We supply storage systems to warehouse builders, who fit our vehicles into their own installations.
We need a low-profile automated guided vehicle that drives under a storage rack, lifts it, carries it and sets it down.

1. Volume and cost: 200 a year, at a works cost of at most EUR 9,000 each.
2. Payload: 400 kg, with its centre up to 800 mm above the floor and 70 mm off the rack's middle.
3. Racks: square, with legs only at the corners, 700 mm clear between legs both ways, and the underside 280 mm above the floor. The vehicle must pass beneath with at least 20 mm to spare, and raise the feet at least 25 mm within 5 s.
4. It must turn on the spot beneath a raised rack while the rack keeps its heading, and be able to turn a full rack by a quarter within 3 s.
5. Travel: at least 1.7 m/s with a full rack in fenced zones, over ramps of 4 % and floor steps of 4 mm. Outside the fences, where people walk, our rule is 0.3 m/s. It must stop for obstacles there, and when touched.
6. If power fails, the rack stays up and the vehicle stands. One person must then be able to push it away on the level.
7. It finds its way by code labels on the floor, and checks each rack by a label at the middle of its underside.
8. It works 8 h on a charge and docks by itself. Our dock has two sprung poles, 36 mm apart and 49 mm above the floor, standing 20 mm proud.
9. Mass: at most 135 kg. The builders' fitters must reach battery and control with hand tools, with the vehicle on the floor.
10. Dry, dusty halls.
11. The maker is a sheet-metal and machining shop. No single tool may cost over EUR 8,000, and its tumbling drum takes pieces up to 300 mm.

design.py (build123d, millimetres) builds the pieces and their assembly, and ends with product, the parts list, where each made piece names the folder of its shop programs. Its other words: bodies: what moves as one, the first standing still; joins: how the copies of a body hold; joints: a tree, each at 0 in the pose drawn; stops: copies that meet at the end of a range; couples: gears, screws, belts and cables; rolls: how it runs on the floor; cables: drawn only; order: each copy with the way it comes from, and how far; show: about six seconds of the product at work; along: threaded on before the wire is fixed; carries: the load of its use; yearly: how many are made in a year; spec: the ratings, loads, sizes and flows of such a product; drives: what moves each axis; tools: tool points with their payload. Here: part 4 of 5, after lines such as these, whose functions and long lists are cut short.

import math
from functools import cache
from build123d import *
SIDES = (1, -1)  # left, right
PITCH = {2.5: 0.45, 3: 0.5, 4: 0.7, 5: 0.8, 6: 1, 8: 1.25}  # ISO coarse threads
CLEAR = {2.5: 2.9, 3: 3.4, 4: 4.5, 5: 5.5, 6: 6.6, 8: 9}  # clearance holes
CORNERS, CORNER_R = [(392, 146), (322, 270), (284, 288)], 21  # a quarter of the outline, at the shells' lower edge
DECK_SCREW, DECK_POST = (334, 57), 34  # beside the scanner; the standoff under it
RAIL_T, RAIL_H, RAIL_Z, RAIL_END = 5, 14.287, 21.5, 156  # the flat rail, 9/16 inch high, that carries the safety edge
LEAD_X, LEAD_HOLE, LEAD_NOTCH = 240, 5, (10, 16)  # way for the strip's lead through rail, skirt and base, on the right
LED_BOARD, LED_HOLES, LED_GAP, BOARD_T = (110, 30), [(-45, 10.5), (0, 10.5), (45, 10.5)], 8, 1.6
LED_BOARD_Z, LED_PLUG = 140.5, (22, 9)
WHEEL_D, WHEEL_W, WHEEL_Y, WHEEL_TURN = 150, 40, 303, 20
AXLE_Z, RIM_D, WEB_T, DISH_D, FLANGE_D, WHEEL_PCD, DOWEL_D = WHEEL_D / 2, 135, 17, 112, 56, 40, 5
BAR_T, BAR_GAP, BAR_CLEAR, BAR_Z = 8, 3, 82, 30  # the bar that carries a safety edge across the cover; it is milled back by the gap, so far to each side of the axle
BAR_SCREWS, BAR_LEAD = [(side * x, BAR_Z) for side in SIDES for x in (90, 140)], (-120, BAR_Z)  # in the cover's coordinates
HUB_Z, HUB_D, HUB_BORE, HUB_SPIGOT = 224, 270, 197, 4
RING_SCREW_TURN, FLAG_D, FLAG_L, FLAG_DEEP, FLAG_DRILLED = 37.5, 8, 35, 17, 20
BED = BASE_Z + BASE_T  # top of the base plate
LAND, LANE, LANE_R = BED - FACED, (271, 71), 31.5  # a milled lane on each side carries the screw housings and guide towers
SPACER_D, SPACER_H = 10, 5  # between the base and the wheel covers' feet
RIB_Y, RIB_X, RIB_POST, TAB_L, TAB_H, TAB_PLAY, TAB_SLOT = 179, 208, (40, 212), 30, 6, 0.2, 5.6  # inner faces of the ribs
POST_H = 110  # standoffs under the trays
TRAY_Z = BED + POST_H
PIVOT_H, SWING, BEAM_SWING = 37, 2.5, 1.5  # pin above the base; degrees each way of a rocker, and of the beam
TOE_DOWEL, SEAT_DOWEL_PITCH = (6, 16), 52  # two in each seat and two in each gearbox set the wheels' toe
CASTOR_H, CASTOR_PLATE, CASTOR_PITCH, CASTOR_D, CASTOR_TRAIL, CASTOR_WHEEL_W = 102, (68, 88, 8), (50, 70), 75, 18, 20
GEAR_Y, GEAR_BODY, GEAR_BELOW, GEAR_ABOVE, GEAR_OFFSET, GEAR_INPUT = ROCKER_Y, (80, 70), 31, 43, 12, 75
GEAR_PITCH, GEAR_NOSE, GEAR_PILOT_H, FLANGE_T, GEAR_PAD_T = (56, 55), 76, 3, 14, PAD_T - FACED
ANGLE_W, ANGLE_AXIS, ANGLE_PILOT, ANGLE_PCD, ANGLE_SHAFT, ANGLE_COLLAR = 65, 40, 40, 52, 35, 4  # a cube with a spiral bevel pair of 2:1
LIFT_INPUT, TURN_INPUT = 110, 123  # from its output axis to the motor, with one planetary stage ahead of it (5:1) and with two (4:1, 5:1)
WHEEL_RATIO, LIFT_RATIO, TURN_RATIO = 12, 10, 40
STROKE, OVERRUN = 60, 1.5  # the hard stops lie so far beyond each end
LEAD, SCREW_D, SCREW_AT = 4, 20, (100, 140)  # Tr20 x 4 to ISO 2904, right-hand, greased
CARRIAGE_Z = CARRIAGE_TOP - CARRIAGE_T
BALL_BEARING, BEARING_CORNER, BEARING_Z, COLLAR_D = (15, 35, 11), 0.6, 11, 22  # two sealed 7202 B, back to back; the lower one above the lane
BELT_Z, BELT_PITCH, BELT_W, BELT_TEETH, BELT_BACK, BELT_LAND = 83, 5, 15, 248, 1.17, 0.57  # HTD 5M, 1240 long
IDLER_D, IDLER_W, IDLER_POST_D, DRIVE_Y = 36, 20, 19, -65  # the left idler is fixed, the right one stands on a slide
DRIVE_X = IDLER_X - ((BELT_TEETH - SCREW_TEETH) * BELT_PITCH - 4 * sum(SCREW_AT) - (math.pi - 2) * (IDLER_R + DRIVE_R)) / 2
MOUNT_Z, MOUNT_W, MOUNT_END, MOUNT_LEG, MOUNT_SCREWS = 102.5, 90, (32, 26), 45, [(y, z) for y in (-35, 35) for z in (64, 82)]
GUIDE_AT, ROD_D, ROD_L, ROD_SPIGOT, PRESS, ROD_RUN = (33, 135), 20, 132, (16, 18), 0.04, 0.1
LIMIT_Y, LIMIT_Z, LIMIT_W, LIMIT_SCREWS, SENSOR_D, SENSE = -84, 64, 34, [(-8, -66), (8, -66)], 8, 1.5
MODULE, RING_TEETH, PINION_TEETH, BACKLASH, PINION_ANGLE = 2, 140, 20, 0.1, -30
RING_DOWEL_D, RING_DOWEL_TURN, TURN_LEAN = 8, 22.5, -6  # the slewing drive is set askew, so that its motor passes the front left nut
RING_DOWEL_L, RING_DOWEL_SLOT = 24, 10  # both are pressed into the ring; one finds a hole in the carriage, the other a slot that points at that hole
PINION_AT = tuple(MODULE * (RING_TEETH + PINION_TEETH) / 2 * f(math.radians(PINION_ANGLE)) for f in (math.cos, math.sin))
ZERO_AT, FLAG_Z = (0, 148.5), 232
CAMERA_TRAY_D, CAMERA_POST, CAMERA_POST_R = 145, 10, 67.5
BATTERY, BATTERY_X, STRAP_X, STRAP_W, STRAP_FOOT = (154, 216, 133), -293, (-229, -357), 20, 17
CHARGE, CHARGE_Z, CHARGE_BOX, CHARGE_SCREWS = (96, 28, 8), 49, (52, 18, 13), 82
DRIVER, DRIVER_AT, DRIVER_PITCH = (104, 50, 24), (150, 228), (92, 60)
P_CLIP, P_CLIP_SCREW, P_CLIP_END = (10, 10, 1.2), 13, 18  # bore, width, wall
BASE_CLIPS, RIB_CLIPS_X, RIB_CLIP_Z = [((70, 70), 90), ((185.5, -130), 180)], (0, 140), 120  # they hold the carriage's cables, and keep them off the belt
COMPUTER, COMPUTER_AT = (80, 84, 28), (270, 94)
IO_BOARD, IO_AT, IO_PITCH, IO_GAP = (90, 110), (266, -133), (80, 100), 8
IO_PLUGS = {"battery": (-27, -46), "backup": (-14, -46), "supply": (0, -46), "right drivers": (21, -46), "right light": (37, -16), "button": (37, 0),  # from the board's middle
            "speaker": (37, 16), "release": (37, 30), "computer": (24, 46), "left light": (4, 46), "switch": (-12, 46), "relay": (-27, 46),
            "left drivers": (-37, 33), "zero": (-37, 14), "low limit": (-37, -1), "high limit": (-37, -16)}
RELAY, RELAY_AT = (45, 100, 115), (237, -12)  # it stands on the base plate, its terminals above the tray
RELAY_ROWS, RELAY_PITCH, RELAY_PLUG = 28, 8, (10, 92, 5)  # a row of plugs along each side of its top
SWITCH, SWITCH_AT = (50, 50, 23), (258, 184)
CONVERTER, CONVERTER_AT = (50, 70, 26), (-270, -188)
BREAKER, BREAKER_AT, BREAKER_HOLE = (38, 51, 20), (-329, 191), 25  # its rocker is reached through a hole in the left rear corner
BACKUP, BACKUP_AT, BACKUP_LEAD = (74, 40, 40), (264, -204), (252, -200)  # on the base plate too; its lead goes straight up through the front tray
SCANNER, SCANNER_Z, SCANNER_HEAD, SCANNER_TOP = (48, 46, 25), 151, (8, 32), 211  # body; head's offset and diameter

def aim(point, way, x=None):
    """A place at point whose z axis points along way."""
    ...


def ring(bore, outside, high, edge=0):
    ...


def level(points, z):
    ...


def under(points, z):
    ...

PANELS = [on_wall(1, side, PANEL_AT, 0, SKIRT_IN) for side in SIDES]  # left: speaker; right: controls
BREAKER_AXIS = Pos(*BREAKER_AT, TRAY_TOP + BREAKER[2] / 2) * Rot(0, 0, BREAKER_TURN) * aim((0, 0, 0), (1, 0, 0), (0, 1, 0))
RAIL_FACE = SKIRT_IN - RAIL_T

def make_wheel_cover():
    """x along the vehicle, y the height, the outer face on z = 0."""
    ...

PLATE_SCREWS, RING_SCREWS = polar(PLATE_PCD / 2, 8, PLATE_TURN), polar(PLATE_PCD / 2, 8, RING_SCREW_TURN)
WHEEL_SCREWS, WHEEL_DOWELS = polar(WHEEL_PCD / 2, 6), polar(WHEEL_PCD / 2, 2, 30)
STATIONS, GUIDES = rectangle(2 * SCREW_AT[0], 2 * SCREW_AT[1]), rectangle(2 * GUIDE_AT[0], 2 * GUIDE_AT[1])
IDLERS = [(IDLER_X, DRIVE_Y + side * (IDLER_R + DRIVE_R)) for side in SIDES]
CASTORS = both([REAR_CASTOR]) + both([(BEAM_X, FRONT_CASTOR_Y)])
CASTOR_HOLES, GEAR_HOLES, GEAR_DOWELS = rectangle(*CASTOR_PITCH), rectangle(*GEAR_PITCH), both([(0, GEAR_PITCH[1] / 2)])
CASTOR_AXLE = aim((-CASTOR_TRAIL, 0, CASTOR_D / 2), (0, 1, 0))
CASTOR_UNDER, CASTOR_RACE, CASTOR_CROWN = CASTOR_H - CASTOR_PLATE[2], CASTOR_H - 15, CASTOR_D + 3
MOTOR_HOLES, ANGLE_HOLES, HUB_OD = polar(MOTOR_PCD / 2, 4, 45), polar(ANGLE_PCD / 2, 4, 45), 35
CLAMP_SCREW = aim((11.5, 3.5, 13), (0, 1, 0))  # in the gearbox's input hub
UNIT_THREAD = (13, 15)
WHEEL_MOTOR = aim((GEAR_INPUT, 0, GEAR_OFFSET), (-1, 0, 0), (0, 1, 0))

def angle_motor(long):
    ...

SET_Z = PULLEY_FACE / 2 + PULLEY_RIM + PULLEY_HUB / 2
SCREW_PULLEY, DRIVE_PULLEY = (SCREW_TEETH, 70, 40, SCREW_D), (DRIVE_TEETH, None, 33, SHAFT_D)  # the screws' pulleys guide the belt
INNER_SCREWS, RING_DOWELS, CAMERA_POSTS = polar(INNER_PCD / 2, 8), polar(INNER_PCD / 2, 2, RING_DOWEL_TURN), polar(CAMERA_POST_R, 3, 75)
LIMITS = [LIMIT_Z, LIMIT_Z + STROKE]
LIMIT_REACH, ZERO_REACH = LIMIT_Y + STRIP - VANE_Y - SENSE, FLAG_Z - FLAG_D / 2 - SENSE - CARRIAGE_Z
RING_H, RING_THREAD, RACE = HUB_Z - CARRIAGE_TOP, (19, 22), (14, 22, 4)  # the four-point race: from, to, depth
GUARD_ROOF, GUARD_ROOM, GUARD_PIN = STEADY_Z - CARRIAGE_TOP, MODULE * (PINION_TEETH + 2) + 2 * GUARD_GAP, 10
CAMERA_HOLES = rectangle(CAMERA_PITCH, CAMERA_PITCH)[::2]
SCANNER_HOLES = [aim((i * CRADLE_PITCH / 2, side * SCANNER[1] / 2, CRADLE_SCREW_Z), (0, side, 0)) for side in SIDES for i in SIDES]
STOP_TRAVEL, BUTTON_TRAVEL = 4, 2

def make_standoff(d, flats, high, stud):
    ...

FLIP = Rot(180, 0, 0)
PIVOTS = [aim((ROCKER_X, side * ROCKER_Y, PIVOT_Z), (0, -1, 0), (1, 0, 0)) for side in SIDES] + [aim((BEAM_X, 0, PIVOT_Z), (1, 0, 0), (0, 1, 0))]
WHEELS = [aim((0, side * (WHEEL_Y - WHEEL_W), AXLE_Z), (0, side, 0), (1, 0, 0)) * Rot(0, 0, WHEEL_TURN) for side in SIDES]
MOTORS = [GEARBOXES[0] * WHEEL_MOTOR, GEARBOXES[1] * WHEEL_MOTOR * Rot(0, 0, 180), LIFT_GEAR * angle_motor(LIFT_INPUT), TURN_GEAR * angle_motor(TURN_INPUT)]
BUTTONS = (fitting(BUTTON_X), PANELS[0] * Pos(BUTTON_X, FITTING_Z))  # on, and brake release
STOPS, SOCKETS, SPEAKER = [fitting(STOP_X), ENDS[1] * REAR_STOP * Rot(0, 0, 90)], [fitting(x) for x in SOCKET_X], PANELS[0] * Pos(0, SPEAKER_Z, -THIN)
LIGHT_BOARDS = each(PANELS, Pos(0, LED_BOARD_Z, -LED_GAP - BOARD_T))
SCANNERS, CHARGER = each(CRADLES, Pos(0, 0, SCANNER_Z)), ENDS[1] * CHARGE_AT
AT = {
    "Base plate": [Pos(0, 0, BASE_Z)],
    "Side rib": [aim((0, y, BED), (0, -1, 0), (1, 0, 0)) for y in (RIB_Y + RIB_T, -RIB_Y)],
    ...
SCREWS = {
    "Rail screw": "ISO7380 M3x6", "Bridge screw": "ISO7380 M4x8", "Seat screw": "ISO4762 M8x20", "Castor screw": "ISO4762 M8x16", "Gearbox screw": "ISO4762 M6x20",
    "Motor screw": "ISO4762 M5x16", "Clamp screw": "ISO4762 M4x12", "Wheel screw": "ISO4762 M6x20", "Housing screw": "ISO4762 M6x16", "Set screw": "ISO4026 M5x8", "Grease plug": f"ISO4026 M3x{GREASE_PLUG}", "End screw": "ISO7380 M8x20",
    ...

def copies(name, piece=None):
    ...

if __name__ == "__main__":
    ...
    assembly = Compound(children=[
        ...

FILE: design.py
        *copies("Shell screw"),  # Shell screw
        *copies("Seam screw"),  # Seam screw
        *copies("Deck post", make_standoff(3, 5.5, DECK_POST, 6)),  # Deck post
        *copies("Deck screw"),  # Deck screw
        *copies("Wheel cover", make_wheel_cover()),  # Wheel cover
        *copies("Cover spacer", ring(CLEAR[4], SPACER_D, SPACER_H)),  # Cover spacer
        *copies("Cover screw"),  # Cover screw
        *copies("Tongue screw"),  # Tongue screw
    ])


# ======== Cables
def cable(d, colour, *way):
    """A cable along straight runs, with a bend of 3.2 d at each corner. A name among the corners is the body that carries those after it."""
    corners, body = [], "frame"
    for item in way:
        if isinstance(item, str):
            body = item
        else:
            corners.append((body, Vector(item)))
    ways = [(b - a).normalized() for (_, a), (_, b) in zip(corners, corners[1:])]
    through = [(*corners[0], ways[0])]
    for (body, p), a, b in zip(corners[1:], ways, ways[1:]):
        back = 3.2 * d * math.tan(math.radians(a.get_angle(b)) / 2)
        through += [(body, p - a * back, a), (body, p + b * back, b)]
    through.append((*corners[-1], ways[-1]))
    return {"d": d, "finish": colour + " rubber", "through": [[body, [round(v, 2) for v in p], [round(v, 3) for v in w]] for body, p, w in through]}


def plug(name, high=None, across=0):
    """The last two corners of a cable that comes down into a plug of the IO board."""
    x, y = (a + b for a, b in zip(IO_AT, IO_PLUGS[name]))
    return (x, y + across, high or ROOF), (x, y + across, TRAY_Z + IO_GAP + BOARD_T)


def terminal(row, n, high=None):
    """The same for the safety relay; row is 1 in front and -1 behind, n counts from the middle to the left."""
    x, y = RELAY_AT[0] + row * RELAY_ROWS / 2, RELAY_AT[1] + n * RELAY_PITCH
    return (x, y, high or ROOF), (x, y, BED + RELAY[2] + RELAY_PLUG[2])


def lane(y, x, n, high=None):
    """From the rear along the right rib at y, across at x, and into the safety relay's rear row."""
    return *level([(x, y), (x, RELAY_AT[1] + n * RELAY_PITCH)], high or ROOF), *terminal(-1, n, high)


def out_of(at, *points):
    """Corners that are given in a part's own coordinates."""
    return [(at * Pos(*p)).position for p in points]


def behind(at, deep, run, x=0, y=0):
    """The first two corners of a cable that leaves the back of a panel fitting."""
    return [(at * Pos(x, y, -z)).position for z in (deep, deep + run)]


ROOF, PLUG_Z, BUS_Z, UNDER_TRAY = 174.5, 158, 159, 128  # the lanes: under the shells, at the units' plugs, of the bus wires, under the front tray
NEAR, FAR = DRIVER_AT[0] - DRIVER[0] / 2 - 3, DRIVER_AT[0] + DRIVER[0] / 2 + 3  # x of a driver's two rows of plugs
POLES, CLIP_Y, CLIP_LEVEL = (("red", 1), ("black", -1)), P_CLIP[0] / 2 + P_CLIP[2] - RIB_Y, BED + P_CLIP[0] / 2 + P_CLIP[2]  # and the axes of the clips on rib and base
PACK_Y, STRIP_Y, BREAKER_BACK = BATTERY[1] / 2 + 3, RAIL_FACE - CORNERS[-1][1], BREAKER[0] / 2 + 3
SWITCH_BACK, SWITCH_FRONT = (SWITCH_AT[0] - side * (SWITCH[0] / 2 + 3) for side in SIDES)
COMPUTER_FRONT, CONVERTER_FRONT, SCANNER_BACK = COMPUTER_AT[0] + COMPUTER[0] / 2 + 3, CONVERTER_AT[0] + CONVERTER[0] / 2 + 3, -SCANNER[0] / 2

# Rails:   51.2 V from the battery, 24 A at full load and speed, 60 A peak: 10 mm2 to the 50 A main breaker, the contactor and the bus block,
#          then 6 mm2 in red and black to the drivers, two on each side in a chain (35 A peak each). The precharge module fills the drivers'
#          capacitors through 22 ohm (2.7 A) before it closes the contactor. Above 60 V the chopper burns what braking returns (1 kJ, 2.2 kW).
#          24 V, 5 A (3.8 A used) from the converter, on the battery's fused auxiliary plug, which the BMS keeps alive on a reserve when the pack is flat:
#          IO board, and from there computer, switch, relay, lights, sensors, and in the violet cables the drivers' logic, the encoders and the brakes.
#          5 V, 0.5 A made on the IO board. The charging contacts go to the battery's charger plug, 15 A; its BMS keeps them dead off the dock.
# Motors:  left and right wheel on the front drivers, lift on the left rear one, turntable on the right rear one; 11 A rated, 33 A peak (turntable half that).
#          Each has an orange cable for its phases and its 24 V brake, which the driver works, and a green one for its absolute encoder. No count is lost at a stop.
# Safety:  the yellow cables. Both stop buttons, both bumpers' safety edges, each in series with the edge across one wheel cover, and both scanners go to the safety relay, each on two channels. It reads both wheels' encoders
#          and sets the fields by the speed: 3.5 m ahead at 1.96 m/s, which takes 3.05 m to stop with 0.15 s of response, and 0.5 m behind at 0.3 m/s, the limit in
#          reverse, which takes 0.11 m. The scanners are obstacle scanners with no safety rating, so full speed is for fenced rack zones, and 0.3 m/s holds outside them.
#          Over CAN the computer asks for the narrow rack field, which the relay grants up to 0.3 m/s, or for no rear field at the dock, which it grants
#          up to 0.04 m/s: that takes 7 mm to stop, and the edge gives 10.
#          A field gives a protective stop: the motors brake and hold, power stays on, and 2 s after the field has cleared the vehicle sounds and goes on by itself.
#          A stop button, an edge or a fault gives an emergency stop of category 1: the motors brake, then torque and contactor drop and the spring brakes close.
#          Only that stop latches; the on button's second contact resets it. With an edge still pressed, the relay keeps the drives off, as it can't tell a bumper's edge from the one in series with it; the vehicle is then pushed clear by hand, with the release button held.
#          HALT and the two channels of safe torque off run in a cable of their own from the relay to each side's drivers, pulse-tested for shorts. HALT low
#          has the motors brake at 0.7 m/s2, and the relay watches that ramp on both encoders. If a wheel lags it by 0.1 s, torque and contactor drop at once, and
#          the spring brakes stop the vehicle at 0.85 m/s2, within 2.8 m in all. The relay also watches the contactor's mirror contact.
# Release: while the left button is held and torque is off, the wheels' drivers open their brakes, and the vehicle can be pushed.
#          With the 24 V supply down, a relay on the IO board falls back and joins the back-up battery through that button to two cores in each violet cable,
#          which feed the wheel brakes at the front drivers' plugs. Diodes there keep the two feeds apart.
# Inputs:  two lift limits, the turntable's zero, both buttons and the battery's data go to the IO board; it drives lights and speaker.
# On, off: the on button's first contact goes through the IO board to the BMS: a touch wakes the battery, a long press switches it off.
# Network: scanners and cameras take data and 24 V from the switch; the RJ45 socket goes to the switch, the USB socket to the computer. There is no fan.
# No cable crosses the battery's lid. Cables other than the single wires of the 51.2 V rail and the two flat buttons have several cores;
# their plugs are drawn as one strip on each unit
CABLES = [
    cable(6, "red", (-291, PACK_Y, 157.5), *behind(BREAKER_AXIS, BREAKER_BACK, 13.5, -14, 2.7)[::-1]),  # battery to breaker
    cable(6, "red", *behind(BREAKER_AXIS, BREAKER_BACK, 29, 14, -3.7), (-266, 153, 158), (-266, 174, 160)),  # to the contactor
    cable(6, "red", (-259, 214, 160), (-259, 235, 160)),  # to the bus block
    cable(6, "black", (-246, PACK_Y, 156), (-246, 130, 156), (-241, 150, 156), (-241, 235, 156)),  # return
    cable(3, "yellow", (-230, 152, 158.8), (-230, 152, 171), (-254, 152, 171), (-254, 174, 163)),  # precharge module to the contactor's input, coil and mirror contact
    cable(2, "red", (-228, 166, 158.8), (-228, 166, 168), (-228, 223, 168), (-252, 223, 164), (-252, 214, 164)),  # and to its output
    *[cable(4.3, colour, (-233, 247, BUS_Z + 2.4 * s), (-FAR, 247, BUS_Z + 2.4 * s)) for colour, s in POLES],  # bus block to the left drivers
    *[cable(4.3, colour, *level([(-233, 241), (-211, 241), (-211, -120), (-224, -165), (-224, -240), (-FAR, -240)], BUS_Z + 2.4 * s)) for colour, s in POLES],  # to the right ones
    cable(5, "red", (-NEAR, 210, 157), (-73, 210, 157), (-70, 190, 104), (-156, 190, 104), (-156, 157, 52)),  # to the chopper, through the rib's window
    *[cable(d, colour, (-NEAR, side * y, z), (NEAR, side * y, z)) for side in SIDES  # driver to driver
      for d, colour, y, z in ((4.3, "red", 237, 160), (4.3, "black", 242, 160), (5, "violet", 248, 160), (3, "yellow", 246, 154.5))],
    *[cable(6, "orange", f"{hand} rocker", (197, s * 262, 95), (218, s * 262, 95), (218, s * 258, 57), "frame", (256, s * 246, 57), (250, s * 246, 160), (FAR, s * 246, 160)) for hand, s in zip(("left", "right"), SIDES)],
    *[cable(4, "green", f"{hand} rocker", (197, s * 261, 78), (211, s * 261, 78), (211, s * 250, 53), "frame", (243, s * 236, 53), (243, s * 236, 160), (FAR, s * 236, 160)) for hand, s in zip(("left", "right"), SIDES)],
    cable(6, "orange", (-158, 167, 183), (-158, 190, 183), (-58, 190, 178), (-58, 230, 160), (-NEAR, 230, 160)),  # lift motor
    cable(4, "green", (-170, 167, 182), (-170, 197, 179), (-68, 197, 176), (-68, 221, 160), (-NEAR, 221, 160)),
    cable(6, "orange", "carriage", *out_of(MOTORS[3], (37, 8, -97), (37, 8, -121)), "frame", (187.5, 157, CLIP_LEVEL), (187.5, CLIP_Y, CLIP_LEVEL), (187.5, CLIP_Y, RIB_CLIP_Z + 2), (-56, CLIP_Y, RIB_CLIP_Z + 2),
          (-56, CLIP_Y, 161), (-56, -230, 161), (-NEAR, -230, 161)),  # turntable motor; the run on the base lifts with the carriage
    cable(4, "green", "carriage", *out_of(MOTORS[3], (37, -4, -97), (37, -4, -113)), "frame", (180, 150, CLIP_LEVEL), (182.5, 60, CLIP_LEVEL), (182.5, CLIP_Y, CLIP_LEVEL), (181, CLIP_Y, RIB_CLIP_Z - 3), (-64, CLIP_Y, RIB_CLIP_Z - 3),
          (-64, CLIP_Y, 161), (-64, -220, 161), (-NEAR, -220, 161)),
    cable(6, "red", *level([(-380, -CHARGE_BOX[0] / 2), (-380, -120), (-330, -118)], CHARGE_Z), (-330, -118, 95), (-310, -124, 143), (-310, -PACK_Y, 155)),  # charging contacts
    cable(4, "red", *level([(-270, -PACK_Y), (-270, -138), (-229, -138), (-229, -166), (CONVERTER_FRONT, -166)], 156)),  # battery to converter
    cable(4, "red", (CONVERTER_FRONT, -209, 161), (-233, -209, 161), (-219, -209, ROOF), (266, -209, ROOF), *plug("supply")),
    cable(3, "grey", (-250, -PACK_Y, 158), (-250, -124, 158), (-238, -160, ROOF), (-238, -204, ROOF), (239, -204, ROOF), *plug("battery")),
    cable(3, "yellow", (-221, 150, 158.8), *level([(-221, 150), (-205, 130), (-205, -188)], ROOF), *lane(-188, 187, 1)),  # precharge module and contactor
    cable(3, "yellow", *out_of(STOPS[1], (17, 5, -38), (29, 5, -38)), (-318, 122, 128), *level([(-318, 122), (-210, 122), (-210, -193)], ROOF), *lane(-193, 192, 0)),  # the rear stop button's two channels
    cable(3, "yellow", *out_of(STOPS[1], (17, -5, -38), (29, -5, -38)), (-330, 122, 128), *level([(-330, 122), (-210, 122), (-210, -193)], 178), *lane(-193, 192, 2, 178)),
    cable(3, "yellow", *out_of(SCANNERS[1], (SCANNER_BACK, -12, 20), (SCANNER_BACK - 8, -12, 20)), *level([(-295, -128), (-215, -128), (-215, -198)], ROOF), *lane(-198, 197, -1)),  # rear scanner: field selection and outputs
    cable(3, "yellow", (-LEAD_X, STRIP_Y, RAIL_Z), (-LEAD_X, -274, RAIL_Z), (-LEAD_X, -272, 95), (-237, -247, 125), (-237, -247, 153), (-237, -192, 152.5), (203, -192, 152.5),
          *lane(-165, 203, -2)),  # rear edge
    *[cable(3, "yellow", (s * RAIL_END, s * 291, 23), (-s * BAR_LEAD[0], s * 291, BAR_Z), (-s * BAR_LEAD[0], s * (WHEEL_Y + BAR_T), BAR_Z)) for s in SIDES],  # from a bumper's edge to the one across the wheel cover
    cable(3, "red", (*BACKUP_LEAD, BED + BACKUP[2]), (*BACKUP_LEAD, 164), *plug("backup", 164)),  # back-up battery
    cable(3, "yellow", (LEAD_X, STRIP_Y, RAIL_Z), (LEAD_X, -274, RAIL_Z), (LEAD_X, -272, 95), (242, -251, 125), (242, -251, 172), (316, -222, 162), (316, -44, 164), *terminal(1, -4, 164)),  # front edge
    cable(3, "yellow", *behind(STOPS[0], 47, 11, y=5), (284, -208, 136), (328, -115, 132), (328, -115, 164), (320, -100, 164), (320, -36, 164), *terminal(1, -3, 164)),  # the front stop button's two channels
    cable(3, "yellow", *behind(STOPS[0], 47, 17, y=-5), (277, -204, 133), (328, -108, 128), (328, -108, 164), (323.5, -90, 164), (323.5, -28, 164), *terminal(1, -2, 164)),
    cable(3, "yellow", *behind(BUTTONS[0], 30, 13, 4.5), (352, -140, 133), (334, -104, 133), (334, -104, 164), (327, -70, 164), (327, -20, 164), *terminal(1, -1, 164)),  # reset
    cable(3, "yellow", *out_of(SCANNERS[0], (SCANNER_BACK, -12, 13)), *terminal(1, 0, 164)),  # front scanner
    cable(3, "yellow", (FAR, 208, 160), (215.5, 208, 160), (214, 194, 176), (213, 170, 176), (214, 40, 176), *terminal(-1, 4, 176)),  # the wheels' encoder signals
    cable(3, "yellow", (FAR, -207, 160), (215, -207, 160), (213, -56, 163), *terminal(-1, -4, 164)),
    cable(3, "yellow", (FAR, 226, 160), (227, 226, 160), (225, 200, 176), *terminal(-1, 5, 176)),  # HALT and both channels of safe torque off
    cable(3, "yellow", (FAR, -213, 160), (219, -213, 160), (218, -80, 163), *terminal(-1, -5, 164)),
    cable(3, "grey", *terminal(1, -5, 166)[::-1], *plug("relay", 166)),  # the relay's supply, and its CAN
    cable(5, "violet", (FAR, -222, PLUG_Z), (220, -222, PLUG_Z), (250, -218, ROOF), (287, -218, ROOF), *plug("right drivers")),
    cable(5, "violet", (FAR, 215, 160), (222, 215, 160), (221, 185, 169), (208, 150, 169), (208, -78, 169), *plug("left drivers", 169)),
    *[cable(1.6, colour, *behind(BUTTONS[0], 30, 7, 1.25 * s - 3), (342 + s, -152, UNDER_TRAY), (336 + s, -118 + s, UNDER_TRAY), (336 + s, -118 + s, 170 + s), *plug("button", 170 + s, 1.25 * s)) for colour, s in zip(("red", "white"), SIDES)],
    *[cable(1.6, colour, *behind(BUTTONS[1], 30, 11, 1.25 * s), (297 - s, 224 - s, 132), (342 - s, 115 - s, 132), (342 - s, 115 - s, 175 - s), (322 - s, 66, 175 - s), *plug("release", 175 - s, 1.5 * s))
      for colour, s in zip(("red", "white"), SIDES)],
    cable(3, "grey", *behind(SPEAKER, 18, 11), (345, 150, 112), (345, -110, 112), (342, -110, 170), *plug("speaker", 170)),
    *[cable(3, "grey", *(start := behind(board, 0, 14, *LED_PLUG)), (start[1].X, start[1].Y, high), *plug(name, high)) for board, name, high in zip(LIGHT_BOARDS, ("left light", "right light"), (176, 170))],
    cable(3, "grey", (0, -67.5, LIMITS[0]), (0, -46, LIMITS[0]), (110, -60, LIMITS[0]), (197, -134, LIMITS[0]), (197, -134, 169), *plug("low limit", 169)),
    cable(3, "grey", (0, -67.5, LIMITS[1]), (0, -55, LIMITS[1]), (50, -58, LIMITS[1]), (80, -66, LIMITS[0]), (197, -149, LIMITS[0]), (197, -149, 169), *plug("high limit", 169)),
    cable(3, "grey", "carriage", (*ZERO_AT, 156.5), (*ZERO_AT, 136), (0, 112, 136), (-60, 100, 130), "frame", (-60, 70, 42), (100, 70, 42), (140, 10, LIMITS[0]), (197, -119, LIMITS[0]), (197, -119, 169), *plug("zero", 169)),
    cable(3, "red", (COMPUTER_FRONT, 62, 162), (324, 62, 162), (322, 35, 162), (306, 10, 169), *plug("computer", 169)),
    cable(3, "red", (SWITCH_FRONT, 166, 160), (298, 166, 160), (298, 144, 176), *plug("switch", 176)),
    cable(4, "blue", *level([(COMPUTER_FRONT, 126), (327, 126), (327, 175), (SWITCH_FRONT, 175)], PLUG_Z)),  # computer to switch
    cable(4, "blue", *out_of(SCANNERS[0], (SCANNER_BACK, 14, 19)), (314.5, 14, 170), (318, 195, 169), (298, 195, 160), (SWITCH_FRONT, 195, 160)),  # the scanners
    cable(4, "blue", *out_of(SCANNERS[1], (SCANNER_BACK, -4, 20), (SCANNER_BACK - 8, -4, 20)), (-292, -136, ROOF), (-245, -136, ROOF), (-226, -136, 168), (-204, -136, 168),
          *level([(-204, -85), (-204, 188), (170, 188)], 152.5), (195, 188, PLUG_Z), (SWITCH_BACK, 188, PLUG_Z)),
    cable(4, "blue", *behind(SOCKETS[0], 18, 30), (316, -172, 123), (324, 118, 123), (333, 118, PLUG_Z), (334, 185, PLUG_Z), (SWITCH_FRONT, 185, PLUG_Z)),
    cable(4, "black", *behind(SOCKETS[1], 18, 22), (327, -171, 125), (337, 108, 123), (337, 108, 160), (337, 80, 160), (COMPUTER_FRONT, 80, 160)),
    cable(4, "blue", (0, 0, 102.8), (0, 0, 117), (0, 40, 117), *level([(0, 67.7), (115, 67.7), (160, 110), (160, 165), (198, 165)], 38), (198, 165, PLUG_Z), (SWITCH_BACK, 165, PLUG_Z)),  # floor camera
    cable(4, "blue", "carriage", (0, 0, 172), (0, 0, 156), (-80, 20, 156), "frame", *level([(-80, 72.3), (113, 72.3), (153, 112), (153, 172), (198, 172)], 38), (198, 172, PLUG_Z), (SWITCH_BACK, 172, PLUG_Z)),  # rack camera
]


# ======== The product
def ids(name, *numbers):
    """Copies of a piece by their numbers; all of them if none is given."""
    return [f"{name}-{k}" for k in numbers or range(1, len(AT[name]) + 1)]


def lot(name, k, size):
    """The k-th set of so many copies."""
    return ids(name, *range((k - 1) * size + 1, k * size + 1))


def place(copy):
    name, _, k = copy.rpartition("-")
    return AT[name][int(k) - 1]


point = lambda at, *local: [round(v, 3) for v in (at * Pos(*local)).position] if local else [round(v, 3) for v in at.position]
axis = lambda at, sign=1: [round(sign * v, 6) for v in at.z_axis.direction]


def put(group, way=(0, 0, 1), travel=120):
    return [{"put": group, "from": list(way), "travel": travel}]


def along(group, travel=40, sign=1):
    """Steps that bring each copy in along its own axis; those that point the same way share a step."""
    ways = {}
    for copy in group:
        ways.setdefault(tuple(axis(place(copy), sign)), []).append(copy)
    return [step for way, same in ways.items() for step in put(same, way, travel)]


def drive(group):
    """Screws go in along their axes, by their own length."""
    return along(group, float(SCREWS[group[0].rpartition("-")[0]].split("x")[1]) + 1)


def aside(name, steps, way=(0, 0, 1), travel=220, **more):
    return [{"group": name, "steps": steps}, {**put(["@" + name], way, travel)[0], **more}]


first = lambda *group: [{"put": list(group)}]
made = lambda material, finish, **more: {"material": material, "finish": finish, **more}
bought = lambda name, material, finish, grams, **more: {"bought": name, "material": material, "finish": finish, "grams": grams, **more}
thread = lambda d, at, start, end, male=False, pitch=None: {"male": male, "d": d, "pitch": pitch or PITCH[d], "from": point(at, 0, 0, start), "to": point(at, 0, 0, end)}
tapped = lambda d, places, deep: [thread(d, p if isinstance(p, Location) else Pos(*p), 0, -deep) for p in places]
HERE = Location()
adapter_threads = lambda at: tapped(5, [at * FLIP * Pos(*p) for p in MOTOR_HOLES], 11)
GREY, DARK, BLACK, ZINC = "#8b8c8b paint", "#424345 paint", "black paint", "zinc steel"
S235, S355, DC01, DX51, C45, ALU = "mild steel S235", "structural steel S355", "steel DC01", "galvanised steel DX51D", "steel C45", "aluminium 6061-T6"
BIG, SMALL = (f"servo motor 48 V {w} W 3000 rpm, 60 mm flange, with 17-bit multi-turn absolute encoder and 24 V spring brake" for w in (400, 200))
WHEEL_GEAR = f"right-angle planetary gearbox 80 with wheel flange, {WHEEL_RATIO}:1"
LIFT_BOX, TURN_BOX = (f"spiral bevel gearbox {ANGLE_W} with {kind} at its input, {ratio}:1" for kind, ratio in (("one planetary stage", LIFT_RATIO), ("two planetary stages", TURN_RATIO)))
CASTOR, SLEWING, IDLER = f"twin-wheel swivel castor {CASTOR_D}, polyurethane, 250 kg", "four-point slewing bearing 146 x 284 x 36, sealed, 140 teeth module 2", "belt idler 36 x 20 on two ball bearings, bore 8"
STOP_BUTTON, ON_BUTTON = "emergency stop button 22 mm, low 29 mm head, twist release, 2 NC", "flat metal push button for a 19 mm hole, 2 NO, 5 A"
LIDAR, CHARGING = "laser obstacle scanner 24 V 3 W, 270 degrees, switched fields to 5 m, field and fault outputs, Ethernet", "charging contact plate, two poles, 60 V 30 A"
SCREW_BEARING = "sealed angular contact ball bearing 7202 B, 15 x 35 x 11, for pairs, 8.3 kN"
input_shaft = lambda label: bought(label, "steel", "steel", 190, threads=[thread(4, CLAMP_SCREW, -4, -14)])
wheel_gear = lambda: bought(WHEEL_GEAR, "aluminium", "aluminium", 2300, threads=adapter_threads(WHEEL_MOTOR) + tapped(6, level(GEAR_HOLES, GEAR_ABOVE), UNIT_THREAD[0]))


def angle_gear(name, label, long, grams):
    return {name: bought(label, "aluminium", "aluminium", grams, threads=adapter_threads(angle_motor(long)) + tapped(5, level(ANGLE_HOLES, 0), UNIT_THREAD[0])),
            name + " input": input_shaft(label), name + " output": bought(label, "steel", "steel", 170, threads=tapped(5, [(0, 0, ANGLE_SHAFT)], UNIT_THREAD[0]))}


def timing_pulley(teeth, rim, hub, hole, grams):
    return bought(f"toothed pulley {teeth}-5M-15 {'with' if rim else 'without'} flanges, keyed bore {hole}", "aluminium 6061", "aluminium", grams, threads=tapped(5, [aim((0, -hub / 2, SET_Z), (0, -1, 0))], (hub - hole) / 2))


def standoff(d, high, grams, stud=8):
    return bought(f"male-female hexagon standoff M{d} x {high} + {stud}, steel", "steel", ZINC, grams, threads=[thread(d, HERE, 0, -stud, True), thread(d, HERE, high, high - min(2 * d, high - 2))])


def sensor(long, reach, grams):
    return bought(f"inductive proximity sensor M8 x 1 x {long} with lock nut, 3 mm range, 24 V PNP", "nickel brass", "nickel", grams, threads=[thread(SENSOR_D, HERE, 0, reach, True, 1)])

MADE = {
    "Base plate": made(S355, BLACK), "Side rib": made(S235, BLACK), "Front rib": made(S235, BLACK), "Rear rib": made(S235, BLACK),
    "Front skirt": made(DC01, DARK), "Rear skirt": made(DC01, DARK), "Bumper rail": made("aluminium 6063-T6", "#2c2c2e aluminium"), "Side bar": made("aluminium 6063-T6", "#2c2c2e aluminium"), "Seam bridge": made(DC01, BLACK),
    "Battery chock": made(S235, BLACK), "Pinion guard": made(ALU, "aluminium"),
    "Pivot seat": made(ALU, "aluminium"), "Stop pad": made("rubber NBR", "black rubber"), "Pivot pin": made(C45, "ground steel"),
    "Rocker": made(S355, BLACK), "Castor beam": made(S235, BLACK), "Gearbox pad": made(S235, BLACK), "Front castor pad": made(S235, BLACK), "Rear castor pad": made(S235, BLACK),
    "Wheel hub": made(ALU, DARK), "Tread": made("TPU", "#424345 rubber"),
    "Screw housing": made(ALU, "aluminium"), "Lift screw": made(C45, "steel"), "Screw cap": made("free-cutting steel 11SMnPb30", ZINC), "Lift nut": made("phosphor bronze", "bronze"),
    "Idler slide": made(S235, ZINC), "Idler post": made("free-cutting steel 11SMnPb30", ZINC), "Long idler post": made("free-cutting steel 11SMnPb30", ZINC), "Gearbox mount": made(S235, ZINC),
    "Guide tower": made(ALU, "aluminium"), "Guide rod": made(C45, "ground steel"), "Buffer ring": made("rubber NBR", "black rubber"), "Carriage": made(ALU, "aluminium"),
    "Limit bracket": made(DC01, ZINC), "Limit vane": made(DC01, ZINC), "Pinion": made(C45, "steel"), "Hub": made(S235, "blackened steel"), "Top plate": made(ALU, "#8c8e9d paint"),
    "Camera stand": made(DC01, BLACK), "Camera tray": made(DC01, BLACK), "Battery strap": made(DX51, ZINC),
    "Front tray": made(DX51, ZINC), "Left tray": made(DX51, ZINC), "Right tray": made(DX51, ZINC), "Scanner cradle": made(DC01, BLACK),
    "IO board": made("FR4", "green"), "Light board": made("FR4", "white"),
    "Fascia": made(DC01, DARK), "Speaker panel": made(DC01, DARK), "Control panel": made(DC01, DARK), "Light bar": made("acrylic", "#0aa5a0 plastic"),
    "Front shell": made("ABS", GREY), "Rear shell": made("ABS", GREY), "Wheel cover": made(DC01, DARK),
}
BOUGHT = {
    "Contact strip": bought("pressure-sensitive safety edge, hollow D 14 x 13, 10 mm overtravel, self-adhesive, 24 V, two channels, made to length", "rubber EPDM", "#a3a6b4 rubber", 110),
    "Side strip": bought("straight pressure-sensitive safety edge, hollow D 14 x 13, 312 long, 10 mm overtravel, self-adhesive, 24 V, two channels", "rubber EPDM", "#a3a6b4 rubber", 37),
    "Skirt nut": {"bought": "CLINCH M3"}, "Clinch nut": {"bought": "CLINCH M4"},
    "Cable clip": bought("nylon P-clip 10 mm, 10 wide, M4, black", "PA6", "black plastic", 0.85), "Foam pad": bought("self-adhesive foam pad 20 x 40 x 5", "foam", "black rubber", 0.6),
    "Pin circlip": bought("shaft circlip DIN 471 20 x 1.2, groove 19 x 1.3", "spring steel", "blackened spring steel", 1.3, flexible=True),
    "Bore circlip": bought("bore circlip DIN 472 35 x 1.5, groove 37 x 1.6", "spring steel", "blackened spring steel", 3.3, flexible=True),
    "Pivot bush": bought("flanged sintered bush 20 x 26 x 15, flange 32 x 3", "sintered bronze", "bronze", 27), "Guide bush": bought("sintered bronze bush 20 x 26 x 20", "sintered bronze", "bronze", 29),
    "Castor plate": bought(CASTOR, "steel", ZINC, 460), "Castor fork": bought(CASTOR, "steel", ZINC, 350), "Castor wheel": bought(CASTOR, "polyurethane", "dark grey rubber", 170),
    "Left gearbox": wheel_gear(), "Right gearbox": wheel_gear(), "Wheel gearbox input": input_shaft(WHEEL_GEAR),
    "Wheel gearbox output": bought(WHEEL_GEAR, "steel", "steel", 620, threads=tapped(6, level(WHEEL_SCREWS, 0), FLANGE_T)),
    "400 W motor": bought(BIG, "aluminium", BLACK, 1350), "400 W rotor": bought(BIG, "steel", "steel", 400), "200 W motor": bought(SMALL, "aluminium", BLACK, 1020), "200 W rotor": bought(SMALL, "steel", "steel", 280),
    **angle_gear("Lift gearbox", LIFT_BOX, LIFT_INPUT, 1800), **angle_gear("Turn gearbox", TURN_BOX, TURN_INPUT, 2000),
    "Wheel dowel": {"bought": f"ISO2338 {DOWEL_D}x20", "finish": "blackened steel"}, "Ring dowel": {"bought": f"ISO2338 {RING_DOWEL_D}x{RING_DOWEL_L}"}, "Zero flag": {"bought": f"ISO2338 {FLAG_D}x{FLAG_L}"},
    **{name: {"bought": "ISO2338 {}x{}".format(*TOE_DOWEL)} for name in ("Seat dowel", "Gearbox dowel")}, "Guard dowel": {"bought": f"ISO2338 {DOWEL_D}x{2 * GUARD_PIN}"},
    "Bearing inner ring": bought(SCREW_BEARING, "bearing steel 100Cr6", "ground steel", 22), "Bearing outer ring": bought(SCREW_BEARING, "bearing steel 100Cr6", "ground steel", 26),
    "Pinion inner ring": {"bought": "BEARING 6805"}, "Pinion outer ring": {"bought": "BEARING 6805"}, "End washer": bought("thick washer DIN 7349 M8, 21 x 4, zinc steel", "steel", ZINC, 9),
    "Key": bought("round-ended shaft key 5 x 5 x 20", C45, "bright steel", 3.7), "Screw key": bought("round-ended shaft key 6 x 6 x 20", C45, "bright steel", 5.3),
    "Cap pin": bought("slotted spring pin ISO 8752 4 x 24, heavy duty, 11.24 kN", "spring steel", "oiled spring steel", 1.4),
    "Grease nipple": bought("straight cone-head grease nipple M6 x 1", ZINC, ZINC, 3.1, threads=[thread(6, HERE, -5.5, 0, True)]),
    "Screw pulley": timing_pulley(*SCREW_PULLEY, 165), "Drive pulley": timing_pulley(*DRIVE_PULLEY, 88),
    "Belt": bought("timing belt round-tooth 5 mm, 15 wide, endless, 1240 long, 248 teeth", "rubber", "black rubber", 63, flexible=True),
    "Idler sleeve": bought(IDLER, "steel", "steel", 35), "Idler roller": bought(IDLER, "aluminium", "aluminium", 40),
    "Limit sensor": sensor(35, LIMIT_REACH, 14), "Zero sensor": sensor(70, ZERO_REACH, 22),
    "Pinion washer": bought("penny washer M5, 19 x 1.2, zinc steel", "steel", ZINC, 2.5),
    "Slewing inner ring": bought(SLEWING, "alloy steel 42CrMo4", "blackened steel", 4300, threads=tapped(8, under(INNER_SCREWS, 0), RING_THREAD[0])),
    "Slewing gear ring": bought(SLEWING, "alloy steel 42CrMo4", "blackened steel", 6300, threads=tapped(8, level(RING_SCREWS, RING_H), RING_THREAD[0])),
    "Camera": bought("code-reading camera with ring light, 24 V 3 W, Ethernet", "aluminium", BLACK, 85, threads=tapped(3, level(CAMERA_HOLES, 0), 6)),
    "Camera post": standoff(4, CAMERA_POST, 3), "Tray post": standoff(5, POST_H, 47), "Deck post": standoff(3, DECK_POST, 6.5, 6),
    "Battery": bought("LiFePO4 battery pack 51.2 V 20 Ah, 60 A, with protection circuit (BMS), thermistors, push-button input and RS485", "steel", "blue paint", 10000),
    "Charging block": bought(CHARGING, "PA6", "black plastic", 45), "Charging pad": bought(CHARGING, "copper", "copper", 12),
    "Lead bush": bought("flanged nylon cable bush for a 5 mm hole, bore 3.4", "PA6", "black plastic", 0.1), "Grommet": bought("push-in cable grommet 30 x 25 for 1.9 mm sheet", "rubber", "black rubber", 3),
    "Servo driver": bought("servo driver 48 V, 12 A, 35 A peak, CANopen, with 24 V logic and brake supply, encoder output and safe torque off", "aluminium", BLACK, 260),
    "Computer": bought("fanless navigation computer 24 V 12 W with Wi-Fi and inertial unit", "aluminium", "dark grey paint", 350),
    "Safety relay": bought("configurable safety relay 45 x 100 x 115, 24 V 5 W, 20 inputs, speed and ramp monitor for two encoders, pulse-tested outputs, CANopen", "PA6", "yellow plastic", 320), "Network switch": bought("board-level Ethernet switch in a case, six ports on locking plugs, passive PoE, 24 V 2 W", "steel", "blue paint", 110),
    "Converter": bought("DC-DC converter 48 V to 24 V, 120 W, fused", "aluminium", "aluminium", 220), "Main breaker": bought("rocker circuit breaker and isolator 50 A 80 V DC, in place of a fuse", "PA6", "black plastic", 60),
    "Contactor": bought("DC contactor 80 V 100 A, 24 V coil, with mirror contact", "PA6", "black plastic", 130), "Bus block": bought("two-pole distribution block 100 A", "PA6", "grey plastic", 60),
    "Backup battery": bought("lithium battery 24 V 1.5 Ah, eight CR123A cells in a case with fuse", "PA6", "black plastic", 190),
    "Precharge module": bought("precharge module 72 V with 22 ohm resistor, relay and coil output", "aluminium", "aluminium", 25),
    "Braking chopper": bought("braking chopper with 1.5 ohm resistor, switches at 60 V, 40 A for 2 s", "aluminium", "aluminium", 260),
    "Board standoff": {"bought": f"STANDOFF M3x{LED_GAP}"}, "Cover spacer": bought("round weld spacer 10 x 4.5 x 5", S235, DARK, 2.5),
    "Scanner": bought(LIDAR, "PC", "black plastic", 115, threads=tapped(3, SCANNER_HOLES, 6)), "Scanner head": bought(LIDAR, "PC", "#2c2c2e plastic", 20),
    "Speaker": bought("square voice speaker 40 mm, 8 ohm, 3 W", "steel", "black plastic", 44), "Speaker nut": {"bought": "ISO4032 M3"},
    "Stop body": bought(STOP_BUTTON, "PA6", "black plastic", 12, threads=[thread(22, HERE, -13, -0.5, True, 1.5)]), "Stop head": bought(STOP_BUTTON, "PA6", "#e00c10 plastic", 7),
    "Stop nut": bought(STOP_BUTTON, "PA6", "grey plastic", 4, threads=[thread(22, HERE, 0, 6, False, 1.5)]), "Stop contacts": bought(STOP_BUTTON, "PA6", "grey plastic", 28),
    "Button body": bought(ON_BUTTON, "stainless steel 304", "#a8a8a8 paint", 22, threads=[thread(19, HERE, 0, -16, True, 1)]), "Button cap": bought(ON_BUTTON, "stainless steel 304", "#a8a8a8 paint", 3.6),
    "Button nut": bought(ON_BUTTON, "nickel brass", "nickel", 4, threads=[thread(19, HERE, 0, 3, False, 1)]),
    "Network socket": bought("D-size panel socket RJ45, feed-through", "zinc", "#a0a0a0 paint", 25), "USB socket": bought("D-size panel socket USB B, feed-through", "zinc", "#a0a0a0 paint", 22),
}
BLACKENED = ("Shell screw", "Fascia screw", "Wheel screw", "Plate screw", "Camera screw", "Camera tray screw", "Cover screw", "Scanner screw", "Speaker screw", "Tongue screw", "Deck screw")

HANDS = ("left", "right")
CASTOR_NAMES = ("left rear", "right rear", "left front", "right front")
GEARBOX_CASES = ("Left gearbox-1", "Right gearbox-1")
bodies, joints, couples, joins, stops = {"frame": ["Base plate-1"]}, [], [], [], []


def hinge(name, on, group, at, way, **more):
    bodies[name] = group
    joints.append({"name": name, "type": "hinge", "on": on, "moves": name, "at": at, "axis": list(way), **more})


def swinging(name, k, arm, group, pad, swing):
    hinge(name, "frame", [arm, *lot("Pivot bush", k, 2), *group], point(PIVOTS[k - 1]), axis(PIVOTS[k - 1]), range=[-swing, swing])  # on a level floor it stays at 0
    stops.extend({"joint": name, "at": side * swing, "between": [arm, f"Stop pad-{n}"]} for side, n in zip(SIDES, (k, pad)))
    joins.extend([[bush, arm, "press"] for bush in lot("Pivot bush", k, 2)] + [[f"Stop pad-{k}", f"Pivot seat-{k}", "glue"]] + [[part, arm, "weld"] for part in group if " pad-" in part])


def geared(name, on, k, rotor, shaft, output, joint, ratio):
    """A motor's rotor with the gearbox's input shaft, which follow the gearbox's output."""
    hinge(name, on, [rotor, shaft, f"Clamp screw-{k + 1}"], point(MOTORS[k]), axis(MOTORS[k]))
    couples.append({"follows": name, "drive": joint, "ratio": ratio, "between": [shaft, output], "unit": True})
    joins.append([rotor, shaft, "clamp"])


for k, hand in enumerate(HANDS, 1):
    swinging(hand + " rocker", k, f"Rocker-{k}", [f"Gearbox pad-{k}", f"Rear castor pad-{k}", GEARBOX_CASES[k - 1], f"400 W motor-{k}", f"Castor plate-{k}", *lot("Gearbox screw", k, 4), *lot("Gearbox dowel", k, 2),
                                                 *lot("Motor screw", k, 4), *lot("Castor screw", k, 4)], 5 + k, SWING)
    hinge(hand + " wheel", hand + " rocker", [f"Wheel hub-{k}", f"Tread-{k}", f"Wheel gearbox output-{k}", *lot("Wheel screw", k, 6), *lot("Wheel dowel", k, 2)], point(WHEELS[k - 1]), (0, 1, 0))
    geared(hand + " rotor", hand + " rocker", k - 1, f"400 W rotor-{k}", f"Wheel gearbox input-{k}", f"Wheel gearbox output-{k}", hand + " wheel", WHEEL_RATIO * SIDES[k - 1])
    joins += [[f"Tread-{k}", f"Wheel hub-{k}", "overmould"]] + [[pin, f"Wheel gearbox output-{k}", "press"] for pin in lot("Wheel dowel", k, 2)]
    joins += [[pin, GEARBOX_CASES[k - 1], "press"] for pin in lot("Gearbox dowel", k, 2)] + [[f"Stop pad-{5 + k}", "Base plate-1", "glue"]]
swinging("castor beam", 3, "Castor beam-1", [*ids("Front castor pad"), *ids("Castor plate", 3, 4), *lot("Castor screw", 2, 8)], 3, BEAM_SWING)
for k, name in enumerate(CASTOR_NAMES, 1):
    hinge(name + " swivel", ("left rocker", "right rocker", "castor beam", "castor beam")[k - 1], [f"Castor fork-{k}"], [*CASTORS[k - 1], CASTOR_UNDER], (0, 0, 1))
    hinge(name + " castor", name + " swivel", lot("Castor wheel", k, 2), point(AT["Castor fork"][k - 1] * CASTOR_AXLE), (0, 1, 0))

bodies["carriage"] = [copy for name in ("Carriage", "Lift nut", "Grease nipple", "Grease plug", "Nut screw", "Guide rod", "Limit vane", "Vane screw", "Turn gearbox", "Turn gearbox screw", "200 W motor", "Slewing inner ring", "Ring screw", "Ring dowel",
                                        "Zero sensor", "Pinion guard", "Pinion outer ring", "Guard screw", "Guard dowel", "Camera tray", "Camera post", "Camera tray screw") for copy in ids(name)] + ["Camera-2", *lot("Camera screw", 2, 2), *lot("Motor screw", 4, 4)]
joints.append({"name": "lift", "type": "slide", "on": "frame", "moves": "carriage", "at": [*GUIDE_AT, CARRIAGE_Z], "axis": [0, 0, 1], "range": [-OVERRUN, STROKE + OVERRUN]})
# The limit sensors switch about 7 mm before each end of the stroke; the encoder counts on to that end, short of the stop.
stops += [{"joint": "lift", "at": -OVERRUN, "between": ["Carriage-1", "Buffer ring-1"]}, {"joint": "lift", "at": STROKE + OVERRUN, "between": ["Lift nut-1", "Screw cap-1"]}]
for k, at in enumerate(STATIONS, 1):
    hinge(f"screw {k}", "frame", [f"{name}-{k}" for name in ("Lift screw", "Screw pulley", "Screw key", "Set screw", "End washer", "End screw", "Screw cap", "Cap pin")] + lot("Bearing inner ring", k, 2), [*at, LAND + BEARING_Z], (0, 0, 1))
    couples.append({"follows": f"screw {k}", "drive": "lift", "ratio": -360 / LEAD, "between": [f"Lift screw-{k}", f"Lift nut-{k}"]})
    joins += [[part, f"Lift screw-{k}", "press"] for part in [*lot("Bearing inner ring", k, 2), f"Cap pin-{k}"]] + [[f"Cap pin-{k}", f"Screw cap-{k}", "press"]]
    joins += [[bush, f"Guide tower-{k}", "press"] for bush in lot("Guide bush", k, 2)] + [[f"Guide rod-{k}", "Carriage-1", "press"], [f"Buffer ring-{k}", f"Guide tower-{k}", "glue"]]
hinge("drive pulley", "frame", ["Drive pulley-1", "Lift gearbox output-1", "Key-1", "Set screw-5"], [DRIVE_X, DRIVE_Y, MOUNT_Z], (0, 0, 1))
belted = lambda name, wheel, **more: couples.append({"follows": name, "drive": "screw 1", "between": [wheel, "Screw pulley-1"], "belt": "Belt-1", **more})
belted("drive pulley", "Drive pulley-1")
for k in (2, 3, 4):
    belted(f"screw {k}", f"Screw pulley-{k}")
geared("lift rotor", "frame", 2, "400 W rotor-3", "Lift gearbox input-1", "Lift gearbox output-1", "drive pulley", LIFT_RATIO)
for k, at in enumerate(IDLERS, 1):
    hinge(f"idler {k}", "frame", [f"Idler roller-{k}"], [*at, BELT_Z], (0, 0, 1))
    belted(f"idler {k}", f"Idler roller-{k}", crossed=True)
hinge("turntable", "carriage", [copy for name in ("Slewing gear ring", "Hub", "Hub screw", "Zero flag", "Top plate", "Plate screw") for copy in ids(name)], [0, 0, HUB_Z], (0, 0, 1))
hinge("pinion", "carriage", ["Pinion-1", "Turn gearbox output-1", "Key-2", "Pinion washer-1", "Pinion screw-1", "Pinion inner ring-1"], [*PINION_AT, CARRIAGE_Z], (0, 0, 1))
couples.append({"follows": "pinion", "drive": "turntable", "ratio": -RING_TEETH / PINION_TEETH, "between": ["Pinion-1", "Slewing gear ring-1"]})
geared("turn rotor", "carriage", 3, "200 W rotor-1", "Turn gearbox input-1", "Turn gearbox output-1", "pinion", TURN_RATIO)
for name, at, moving, fixed, travel in (("stop button", STOPS[0], "Stop head-1", "Stop body-1", STOP_TRAVEL), ("rear stop button", STOPS[1], "Stop head-2", "Stop body-2", STOP_TRAVEL),
                                        ("on button", BUTTONS[0], "Button cap-1", "Button body-1", BUTTON_TRAVEL), ("release button", BUTTONS[1], "Button cap-2", "Button body-2", BUTTON_TRAVEL)):
    bodies[name] = [moving]
    joints.append({"name": name, "type": "slide", "on": "frame", "moves": name, "at": point(at), "axis": axis(at, -1), "range": [0, travel], "holds_by": [moving, fixed]})

# The chassis is MIG welded; the two corner panels are spot welded to the fascia, the spacers to the wheel covers.
joins += [[part, "Base plate-1", "weld"] for part in [*ids("Side rib"), "Front rib-1", "Rear rib-1", "Front skirt-1", "Rear skirt-1", *ids("Battery chock")]] + [[a, b, "weld"] for a in ids("Side rib") for b in ("Front rib-1", "Rear rib-1")]
joins += [[f"Contact strip-{k}", f"Bumper rail-{k}", "glue"] for k in (1, 2)] + [["Lead bush-1", "Front skirt-1", "press"], ["Lead bush-2", "Rear skirt-1", "press"], ["Lead bush-5", "Front tray-1", "press"]]
joins += [[f"Side strip-{k}", f"Side bar-{k}", "glue"] for k in (1, 2)] + [[f"Lead bush-{k + 2}", f"Wheel cover-{k}", "press"] for k in (1, 2)]
joins += [["Zero flag-1", "Hub-1", "press"], ["Pinion inner ring-1", "Pinion-1", "press"]]
joins += [[pin, part, "press"] for name, part in (("Ring dowel", "Slewing inner ring-1"), ("Guard dowel", "Carriage-1"), ("Seat dowel", "Base plate-1")) for pin in ids(name)]
joins += [[pad, "Rear rib-1", "glue"] for pad in ids("Stop pad", 4, 5)] + [[pad, f"Battery strap-{k}", "glue"] for k in (1, 2) for pad in lot("Foam pad", k, 2)]
joins += [[pole, "Charging block-1", "press"] for pole in ids("Charging pad")]  # they come fixed in the block, as it is sold
CLINCHED = {"Front skirt-1": ids("Skirt nut")[:10], "Rear skirt-1": ids("Skirt nut")[10:18] + ids("Clinch nut")[34:],
            "Front tray-1": ids("Clinch nut")[:14] + ids("Skirt nut")[18:], "Left tray-1": ids("Clinch nut")[14:26], "Right tray-1": ids("Clinch nut")[26:34]}
joins += [[nut, part, "press"] for part, nuts in CLINCHED.items() for nut in nuts]
joins += [[post, "Front tray-1", "press"] for post in lot("Board standoff", 1, 4)] + [[grommet, "Front tray-1", "snap"] for grommet in lot("Grommet", 1, 4)] + [["Grommet-5", "Right tray-1", "snap"]]
for k, panel in enumerate(("Speaker panel-1", "Control panel-1"), 1):
    joins += [[panel, "Fascia-1", "weld"], [f"Light bar-{k}", panel, "glue"]] + [[f"Board standoff-{3 * k + n}", panel, "press"] for n in (2, 3, 4)]
    joins += [[spacer, f"Wheel cover-{k}", "weld"] for spacer in lot("Cover spacer", k, 4)]

FORE, AFT, BELOW = (1, 0, 0), (-1, 0, 0), (0, 0, -1)
motor = lambda k, case, rotor: along([case, rotor], 40, -1) + drive(lot("Motor screw", k, 4)) + along([f"Clamp screw-{k}"], 50)
castor = lambda k: put([f"Castor plate-{k}", f"Castor fork-{k}", *lot("Castor wheel", k, 2)], BELOW, 20) + drive(lot("Castor screw", k, 4))
seated = lambda k: (aside(f"seat {k}", first(f"Pivot seat-{k}") + put([f"Stop pad-{k}"]), BELOW, 60) + along([f"Pivot pin-{k}"], 75) + along(lot("Pin circlip", k, 2), 8))
stop_button = lambda k: (along([f"Stop body-{k}", f"Stop head-{k}"], 20) + along([f"Stop nut-{k}"], 15)
                         + [{"put": [f"Stop contacts-{k}"], "path": [[3 * v for v in axis(STOPS[k - 1], -1)], [0, 0, 80]]}])  # lowered behind the button, and clipped on
clinched = lambda part: first(part) + along(CLINCHED[part], 6)
order = first("Base plate-1") + put(ids("Side rib")) + put(["Front rib-1", "Rear rib-1"]) + put(ids("Battery chock"), travel=20)
order += aside("front skirt", clinched("Front skirt-1"), FORE, 260) + aside("rear skirt", clinched("Rear skirt-1"), AFT, 260)
for k, way in enumerate((FORE, AFT), 1):
    order += aside(f"bumper {k}", first(f"Bumper rail-{k}") + put([f"Contact strip-{k}"], way, 260), way, 260)
order += drive(lot("Rail screw", 1, 12)) + along(lot("Lead bush", 1, 2), 8)
order += along(["Charging block-1", *ids("Charging pad")], 30) + drive(ids("Charging screw"))
order += along(ids("Stop pad", 4, 5, 6, 7), 10) + put(ids("Seat dowel"), travel=20) + along(ids("Cable clip"), 15) + drive(ids("Clip screw")) + put(["Braking chopper-1"]) + drive(ids("Chopper screw"))
for k, hand in enumerate(HANDS, 1):
    out = (0, SIDES[k - 1], 0)
    order += aside(hand + " rocker", first(f"Rocker-{k}") + put([f"Gearbox pad-{k}", f"Rear castor pad-{k}"], BELOW, 20) + along(lot("Pivot bush", k, 2), 15)
                   + put([GEARBOX_CASES[k - 1], f"Wheel gearbox input-{k}", f"Wheel gearbox output-{k}"], BELOW, 20) + put(lot("Gearbox dowel", k, 2), travel=20) + drive(lot("Gearbox screw", k, 4)) + motor(k, f"400 W motor-{k}", f"400 W rotor-{k}")
                   + along(lot("Wheel dowel", k, 2), 12) + aside(hand + " wheel", first(f"Wheel hub-{k}") + put([f"Tread-{k}"], out, 45), out, 50) + drive(lot("Wheel screw", k, 6)) + castor(k) + seated(k))
order += aside("castor beam", first("Castor beam-1") + put(ids("Front castor pad"), BELOW, 20) + along(lot("Pivot bush", 3, 2), 15) + castor(3) + castor(4) + seated(3)) + drive(ids("Seat screw"))
for k in range(1, 5):
    bearings = [step for n in (2 * k, 2 * k - 1) for step in put([f"Bearing inner ring-{n}", f"Bearing outer ring-{n}"], BELOW, 30)]  # pressed on by their inner rings
    order += aside(f"screw unit {k}", first(f"Screw housing-{k}") + aside(f"screw {k}", first(f"Lift screw-{k}") + bearings + put([f"End washer-{k}"], BELOW, 10) + drive([f"End screw-{k}"]), travel=40)
                   + put([f"Bore circlip-{k}"], travel=175))
    order += aside(f"guide {k}", first(f"Guide tower-{k}") + put([f"Guide bush-{2 * k - 1}"], travel=70) + put([f"Guide bush-{2 * k}"], travel=25) + put([f"Buffer ring-{k}"], travel=10))
# Housings and towers stand on their pilots in bored holes, and are drawn tight at once.
order += drive(ids("Housing screw")) + drive(ids("Tower screw")) + put(ids("Screw key", 1, 2), AFT, 10) + put(ids("Screw key", 3, 4), FORE, 10) + put(ids("Screw pulley"), travel=170) + along(ids("Set screw", 1, 2, 3, 4), 14)
order += aside("idler slide", first("Idler slide-1") + along(["Jack screw-1"], 55)) + drive(ids("Slide screw"))
order += put(["Long idler post-1"]) + put(["Idler sleeve-1", "Idler roller-1"]) + drive(["Long idler screw-1"])
order += [step for k in range(1, 5) for step in aside(f"nut {k}", first(f"Lift nut-{k}") + drive([f"Grease plug-{k}"]), travel=108, lead=LEAD, at=point(place(f"Lift nut-{k}")))]
order += put(ids("Screw cap"), travel=20) + along(ids("Cap pin"), 28)
# Each screw is turned until its nut stands at one height (a tooth of the belt is 0.1 mm). The belt is dropped over the screws while it has 20 mm of slack,
# and the drive's pulley is lowered into its bight. The right idler then goes in from the side, and the jack screw tensions the belt.
order += [{"put": ["Belt-1"], "in_place": "wound"}]
key_way = lambda k: [round(v, 6) for v in AT["Key"][k - 1].x_axis.direction]
order += aside("lift drive", first("Gearbox mount-1") + put(["Lift gearbox-1", "Lift gearbox input-1", "Lift gearbox output-1"], travel=45) + drive(ids("Lift gearbox screw")) + put(["Key-1"], key_way(1), 8)
               + put(["Drive pulley-1"], BELOW, 50) + along(["Set screw-5"], 80) + motor(3, "400 W motor-3", "400 W rotor-3")) + drive(ids("Mount screw"))
order += put(["Idler post-1"], (0, -1, 0), 20) + [{"put": ["Idler sleeve-2", "Idler roller-2"], "path": [[-10, -15, 0], [0, 0, 120]]}] + drive(["Idler screw-1"])
order += aside("floor camera", first("Camera stand-1") + put(["Camera-1"], travel=10) + drive(lot("Camera screw", 1, 2))) + put(["Limit bracket-1"]) + drive(lot("Bracket screw", 1, 6)) + along(ids("Limit sensor"), 24, -1)
order += aside("carriage", first("Carriage-1") + put(ids("Guide rod"), BELOW, 25) + put(ids("Guard dowel"), travel=20) + put(["Limit vane-1"], BELOW, 10) + drive(ids("Vane screw"))
               + aside("turn drive", first("Turn gearbox-1", "Turn gearbox input-1", "Turn gearbox output-1") + motor(4, "200 W motor-1", "200 W rotor-1") + put(["Key-2"], key_way(2), 8), BELOW, 40) + drive(ids("Turn gearbox screw"))
               + aside("slewing bearing", first("Slewing inner ring-1", "Slewing gear ring-1") + put(ids("Ring dowel"), BELOW, 15), travel=40) + drive(ids("Ring screw"))
               + aside("pinion", first("Pinion-1") + put(["Pinion inner ring-1", "Pinion outer ring-1"], travel=10), travel=55) + put(["Pinion washer-1"], travel=20) + drive(["Pinion screw-1"])
               + put(["Pinion guard-1"], travel=40) + drive(ids("Guard screw"))
               + put(["Zero sensor-1"], BELOW, 60) + put(ids("Camera post"), travel=45) + aside("rack camera", first("Camera tray-1") + put(["Camera-2"], BELOW, 10) + drive(lot("Camera screw", 2, 2)), travel=60) + drive(ids("Camera tray screw")))
# The carriage is set down on the nuts and run through its stroke, which centres them; then their screws are drawn tight from above.
order += drive(ids("Nut screw")) + put(["Safety relay-1", "Backup battery-1"], travel=130) + drive(ids("Relay screw")) + stop_button(2) + put(ids("Tray post"), travel=130)
order += aside("front tray", clinched("Front tray-1") + put(lot("Board standoff", 1, 4), BELOW, 10) + put(lot("Grommet", 1, 4), travel=10) + put(["Lead bush-5"], travel=8))
order += aside("left tray", clinched("Left tray-1")) + aside("right tray", clinched("Right tray-1") + put(["Grommet-5"], travel=10)) + drive(ids("Tray screw")) + along(ids("Grease nipple"), 8)
order += put([copy for name in ("Servo driver", "Computer", "Network switch", "Main breaker", "Contactor", "Precharge module", "Bus block", "Scanner cradle", "IO board") for copy in ids(name)])
CONVERTER_SCREWS = ids("Unit screw", 29, 30)  # the converter follows the rear scanner, whose screws face it
order += drive([screw for screw in ids("Unit screw") if screw not in CONVERTER_SCREWS]) + drive(lot("Board screw", 1, 4)) + put(ids("Scanner") + ids("Scanner head")) + drive(ids("Scanner screw"))
order += put(["Converter-1"]) + drive(CONVERTER_SCREWS) + put(ids("Deck post"))
order += put(["Battery-1"], travel=200) + [step for k in (1, 2) for step in aside(f"strap {k}", first(f"Battery strap-{k}") + put(lot("Foam pad", k, 2), BELOW, 10))]
order += drive(ids("Bracket screw", 7, 8, 9, 10)) + put(ids("Seam bridge")) + drive(ids("Bridge screw"))
panel = lambda k, name: aside(name.lower(), first(name + "-1") + along(ids("Board standoff", 3 * k + 2, 3 * k + 3, 3 * k + 4), 10, -1), axis(PANELS[k - 1], -1), 20)
order += aside("fascia", first("Fascia-1") + panel(1, "Speaker panel") + panel(2, "Control panel") + along(ids("Light bar"), 12, -1) + along(ids("Light board"), 12, -1) + drive(ids("Board screw", *range(5, 11)))
               + along(["Speaker-1"], 20, -1) + drive(ids("Speaker screw")) + along(ids("Speaker nut"), 6) + along(["Network socket-1", "USB socket-1"], 25) + drive(ids("Socket screw"))
               + stop_button(1) + along(ids("Button body") + ids("Button cap"), 35) + along(ids("Button nut"), 32), FORE, 120) + drive(ids("Fascia screw"))
for k, hand in enumerate(HANDS, 1):
    out = (0, SIDES[k - 1], 0)
    order += aside(hand + " cover", first(f"Wheel cover-{k}") + put(lot("Cover spacer", k, 4), travel=10) + put([f"Side bar-{k}"], out, 20) + drive(lot("Rail screw", k + 3, 4))
                   + along([f"Lead bush-{k + 2}"], 8) + put([f"Side strip-{k}"], out, 20), out, 60)
order += drive(ids("Cover screw")) + drive(ids("Tongue screw"))
order += put(["Front shell-1", "Rear shell-1"], travel=200) + drive(ids("Deck screw")) + drive(ids("Shell screw")) + drive(ids("Seam screw"))
# All service is done on the floor. With the top plate off, either shell lifts straight up past the wheel covers: the front one over the control, the rear one over the battery.
# A cover's four hexagon screws take a flat spanner from the side. The nuts are greased with the lift up and nothing taken off.
# Four M8 eye bolts in place of plate screws lift the vehicle.
order += aside("hub", first("Hub-1") + along(["Zero flag-1"], 22), travel=40) + drive(ids("Hub screw")) + put(["Top plate-1"], travel=30) + drive(ids("Plate screw"))

PAYLOAD = 400
